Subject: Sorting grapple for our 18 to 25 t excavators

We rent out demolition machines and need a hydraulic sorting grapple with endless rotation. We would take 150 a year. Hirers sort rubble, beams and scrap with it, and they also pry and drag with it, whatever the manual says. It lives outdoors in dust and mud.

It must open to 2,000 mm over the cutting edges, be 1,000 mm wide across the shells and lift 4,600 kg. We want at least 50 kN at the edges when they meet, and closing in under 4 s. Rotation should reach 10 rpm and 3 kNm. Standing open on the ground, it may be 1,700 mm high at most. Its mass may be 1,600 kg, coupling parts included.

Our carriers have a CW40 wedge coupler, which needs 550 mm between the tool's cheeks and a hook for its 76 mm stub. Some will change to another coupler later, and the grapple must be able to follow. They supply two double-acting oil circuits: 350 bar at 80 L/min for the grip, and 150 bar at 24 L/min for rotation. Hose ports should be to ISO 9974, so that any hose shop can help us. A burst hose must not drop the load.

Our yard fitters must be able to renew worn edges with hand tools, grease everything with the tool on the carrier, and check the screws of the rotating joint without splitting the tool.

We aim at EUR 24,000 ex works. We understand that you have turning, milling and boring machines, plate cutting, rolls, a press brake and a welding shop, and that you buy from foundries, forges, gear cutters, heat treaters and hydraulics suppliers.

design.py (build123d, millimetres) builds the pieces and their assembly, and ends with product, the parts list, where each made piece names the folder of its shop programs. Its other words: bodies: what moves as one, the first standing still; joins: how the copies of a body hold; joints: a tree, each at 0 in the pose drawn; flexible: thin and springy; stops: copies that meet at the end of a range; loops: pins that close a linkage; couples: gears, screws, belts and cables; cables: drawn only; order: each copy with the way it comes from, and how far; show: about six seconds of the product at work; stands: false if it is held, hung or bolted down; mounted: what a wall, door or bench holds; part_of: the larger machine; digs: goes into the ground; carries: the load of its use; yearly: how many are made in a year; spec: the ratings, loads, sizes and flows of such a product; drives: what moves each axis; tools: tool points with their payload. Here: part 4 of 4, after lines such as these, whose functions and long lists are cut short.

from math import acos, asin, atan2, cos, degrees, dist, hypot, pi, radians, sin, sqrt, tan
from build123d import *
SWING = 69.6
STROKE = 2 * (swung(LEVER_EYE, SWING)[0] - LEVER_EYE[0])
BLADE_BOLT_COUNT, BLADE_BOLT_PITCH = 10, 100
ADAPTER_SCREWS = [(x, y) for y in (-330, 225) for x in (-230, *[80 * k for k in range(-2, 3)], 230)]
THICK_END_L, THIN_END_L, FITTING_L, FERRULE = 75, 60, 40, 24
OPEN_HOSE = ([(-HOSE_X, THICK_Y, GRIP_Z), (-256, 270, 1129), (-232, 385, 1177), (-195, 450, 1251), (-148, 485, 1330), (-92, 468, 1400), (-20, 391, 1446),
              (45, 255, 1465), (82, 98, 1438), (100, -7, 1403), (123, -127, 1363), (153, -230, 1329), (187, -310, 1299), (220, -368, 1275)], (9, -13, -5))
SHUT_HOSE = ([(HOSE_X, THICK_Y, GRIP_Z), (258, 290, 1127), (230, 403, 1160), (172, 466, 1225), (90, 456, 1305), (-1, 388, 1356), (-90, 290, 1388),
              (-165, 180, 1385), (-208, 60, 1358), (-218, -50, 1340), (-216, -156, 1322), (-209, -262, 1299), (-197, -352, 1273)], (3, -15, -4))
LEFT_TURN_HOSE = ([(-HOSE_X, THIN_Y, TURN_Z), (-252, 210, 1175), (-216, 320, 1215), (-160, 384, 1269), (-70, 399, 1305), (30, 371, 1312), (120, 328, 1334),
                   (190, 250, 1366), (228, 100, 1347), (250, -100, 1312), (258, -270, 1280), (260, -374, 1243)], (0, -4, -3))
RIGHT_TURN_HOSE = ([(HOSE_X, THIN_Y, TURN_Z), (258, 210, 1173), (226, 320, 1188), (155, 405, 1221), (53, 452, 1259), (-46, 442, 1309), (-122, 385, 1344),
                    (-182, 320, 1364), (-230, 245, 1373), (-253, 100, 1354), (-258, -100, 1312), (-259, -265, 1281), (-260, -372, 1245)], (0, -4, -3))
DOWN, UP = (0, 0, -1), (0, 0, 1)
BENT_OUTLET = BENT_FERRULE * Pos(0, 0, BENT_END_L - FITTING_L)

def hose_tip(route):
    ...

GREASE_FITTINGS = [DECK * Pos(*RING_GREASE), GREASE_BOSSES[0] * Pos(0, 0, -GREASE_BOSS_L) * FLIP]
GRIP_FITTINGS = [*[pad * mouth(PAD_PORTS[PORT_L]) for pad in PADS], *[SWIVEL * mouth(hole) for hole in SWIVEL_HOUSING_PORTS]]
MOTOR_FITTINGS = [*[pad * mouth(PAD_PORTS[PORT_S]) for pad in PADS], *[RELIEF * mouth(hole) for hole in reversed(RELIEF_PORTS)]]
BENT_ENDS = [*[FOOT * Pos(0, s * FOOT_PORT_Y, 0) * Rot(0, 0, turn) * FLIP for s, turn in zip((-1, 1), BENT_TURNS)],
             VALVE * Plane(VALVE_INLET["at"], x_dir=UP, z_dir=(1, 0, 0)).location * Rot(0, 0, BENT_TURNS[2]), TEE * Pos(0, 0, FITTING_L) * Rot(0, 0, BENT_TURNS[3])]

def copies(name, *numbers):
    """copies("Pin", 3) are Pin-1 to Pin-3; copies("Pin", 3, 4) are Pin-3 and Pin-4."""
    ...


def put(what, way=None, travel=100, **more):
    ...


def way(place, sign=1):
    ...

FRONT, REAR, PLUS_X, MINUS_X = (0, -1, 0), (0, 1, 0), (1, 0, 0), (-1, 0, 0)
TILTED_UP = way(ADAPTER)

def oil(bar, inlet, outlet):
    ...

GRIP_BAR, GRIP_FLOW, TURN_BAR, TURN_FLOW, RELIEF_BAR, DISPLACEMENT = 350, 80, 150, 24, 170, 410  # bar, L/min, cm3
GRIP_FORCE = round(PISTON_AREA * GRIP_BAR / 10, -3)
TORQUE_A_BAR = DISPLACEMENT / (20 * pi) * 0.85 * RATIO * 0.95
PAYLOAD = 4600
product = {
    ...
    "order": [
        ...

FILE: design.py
        put("Grease fitting-1", UP, 250), put("Grease fitting-2", path=[[70 * v for v in way(GREASE_FITTINGS[1])], [0, -30, 0], [0, 0, 200]]),
        put("@pinion", UP, 350), put(["Motor case-1", "Motor shaft-1"], UP, 300), put(copies("Motor washer", 4), UP, 10), put(copies("Motor screw", 4), UP, 80),
        put("@relief valve", path=[[0, -130, 0], [0, 0, 200]]),
        put(copies("Relief screw", 4), path=[[0, -120, 0], [0, 0, 200]]), put(copies("Motor fitting", 3, 4), path=[[0, -100, 0], [0, 0, 200]]),
        put("@hood", REAR, 160), put("Lid washer-9", PLUS_X, 20), put("Lid bolt-9", PLUS_X, 30), put("Lid washer-10", MINUS_X, 20), put("Lid bolt-10", MINUS_X, 30),
        put(copies("Dowel", 2), TILTED_UP, 40), put("@adapter", TILTED_UP), put(copies("Adapter washer", len(ADAPTER_SCREWS)), TILTED_UP, 20), put(copies("Adapter screw", len(ADAPTER_SCREWS)), TILTED_UP, 60),
        put("Top cover-1", TILTED_UP), put(copies("Lid washer", 8), TILTED_UP, 20), put(copies("Lid bolt", 8), TILTED_UP, 30), put("Type plate-1", MINUS_X, 20),
        *[step for k, name, out in ((1, "Right port block-1", PLUS_X), (2, "Left port block-1", MINUS_X)) for step in (
            put(copies("Port O-ring", 2 * k - 1, 2 * k), out, 20), put(name, out), put(copies("Block screw", 4 * k - 3, 4 * k), out, 80), put(copies("Plug", 2 * k - 1, 2 * k), out, 30))],
        put([*copies("Thick hose end", 2), *copies("Thin hose end", 2)], REAR, 20),
        *[put(f"{name} hose-1", in_place="threaded") for name in ("Left turn", "Right turn", "Shut", "Open")],
        *[put(name, route[1], 30) for name, route in zip([*copies("Thick coupling", 2), *copies("Thin coupling", 2)], (SHUT_HOSE, OPEN_HOSE, RIGHT_TURN_HOSE, LEFT_TURN_HOSE))],
        *[step for k, out in ((1, FRONT), (2, REAR)) for step in (
            put(f"Side cover-{k}", out), put(copies("Cover washer", 6 * k - 5, 6 * k), out, 20), put(copies("Cover bolt", 6 * k - 5, 6 * k), out, 30))],
    ],
    "show": [
        {"move": {"grip": round(STROKE, 1)}, "seconds": 1.8},
        {"move": {"rotation": 180}, "seconds": 2.2},
        {"move": {"grip": 0}, "seconds": 1.2},
        {"move": {"rotation": 360}, "seconds": 1.8},
    ],
    "stands": False,
    "mounted": copies("Cheek", 2),
    "part_of": "hydraulic excavator",
    "digs": [*copies("Shell side", 4), *[name for piece in ("Skin", "Blade seat", "Stop block", "Blade") for name in copies(piece, 2)], *copies("Blade bolt", 2 * BLADE_BOLT_COUNT)],
    "carries": [{"on": copies("Blade", 2), "newtons": round(PAYLOAD * 9.81, -2)}],
    "spec": {
        "grams": 1365000,
        "size": [None, None, 1500],
        "work": [{"drive": "grip", "by": "fluid", "out": "right shell", "travel": SWING, "newtons": 43e6, "rated": GRIP_FORCE}],
        "loads": [{"in": "Barrel-1", "bar": GRIP_BAR}, {"joint": "rotation", "newton_metres": round(RELIEF_BAR * TORQUE_A_BAR, -2)}],
        "flows": [
            *[oil(GRIP_BAR, hose_tip(route) * Pos(0, 0, FERRULE), fitted) for route, fitted in zip((SHUT_HOSE, OPEN_HOSE), GRIP_FITTINGS)],
            *[oil(TURN_BAR, hose_tip(route) * Pos(0, 0, FERRULE), fitted) for route, fitted in zip((RIGHT_TURN_HOSE, LEFT_TURN_HOSE), MOTOR_FITTINGS)],
            *[oil(GRIP_BAR, fitted, end * BENT_OUTLET) for fitted, end in zip(GRIP_FITTINGS[2:], BENT_ENDS)],
        ],
    },
}
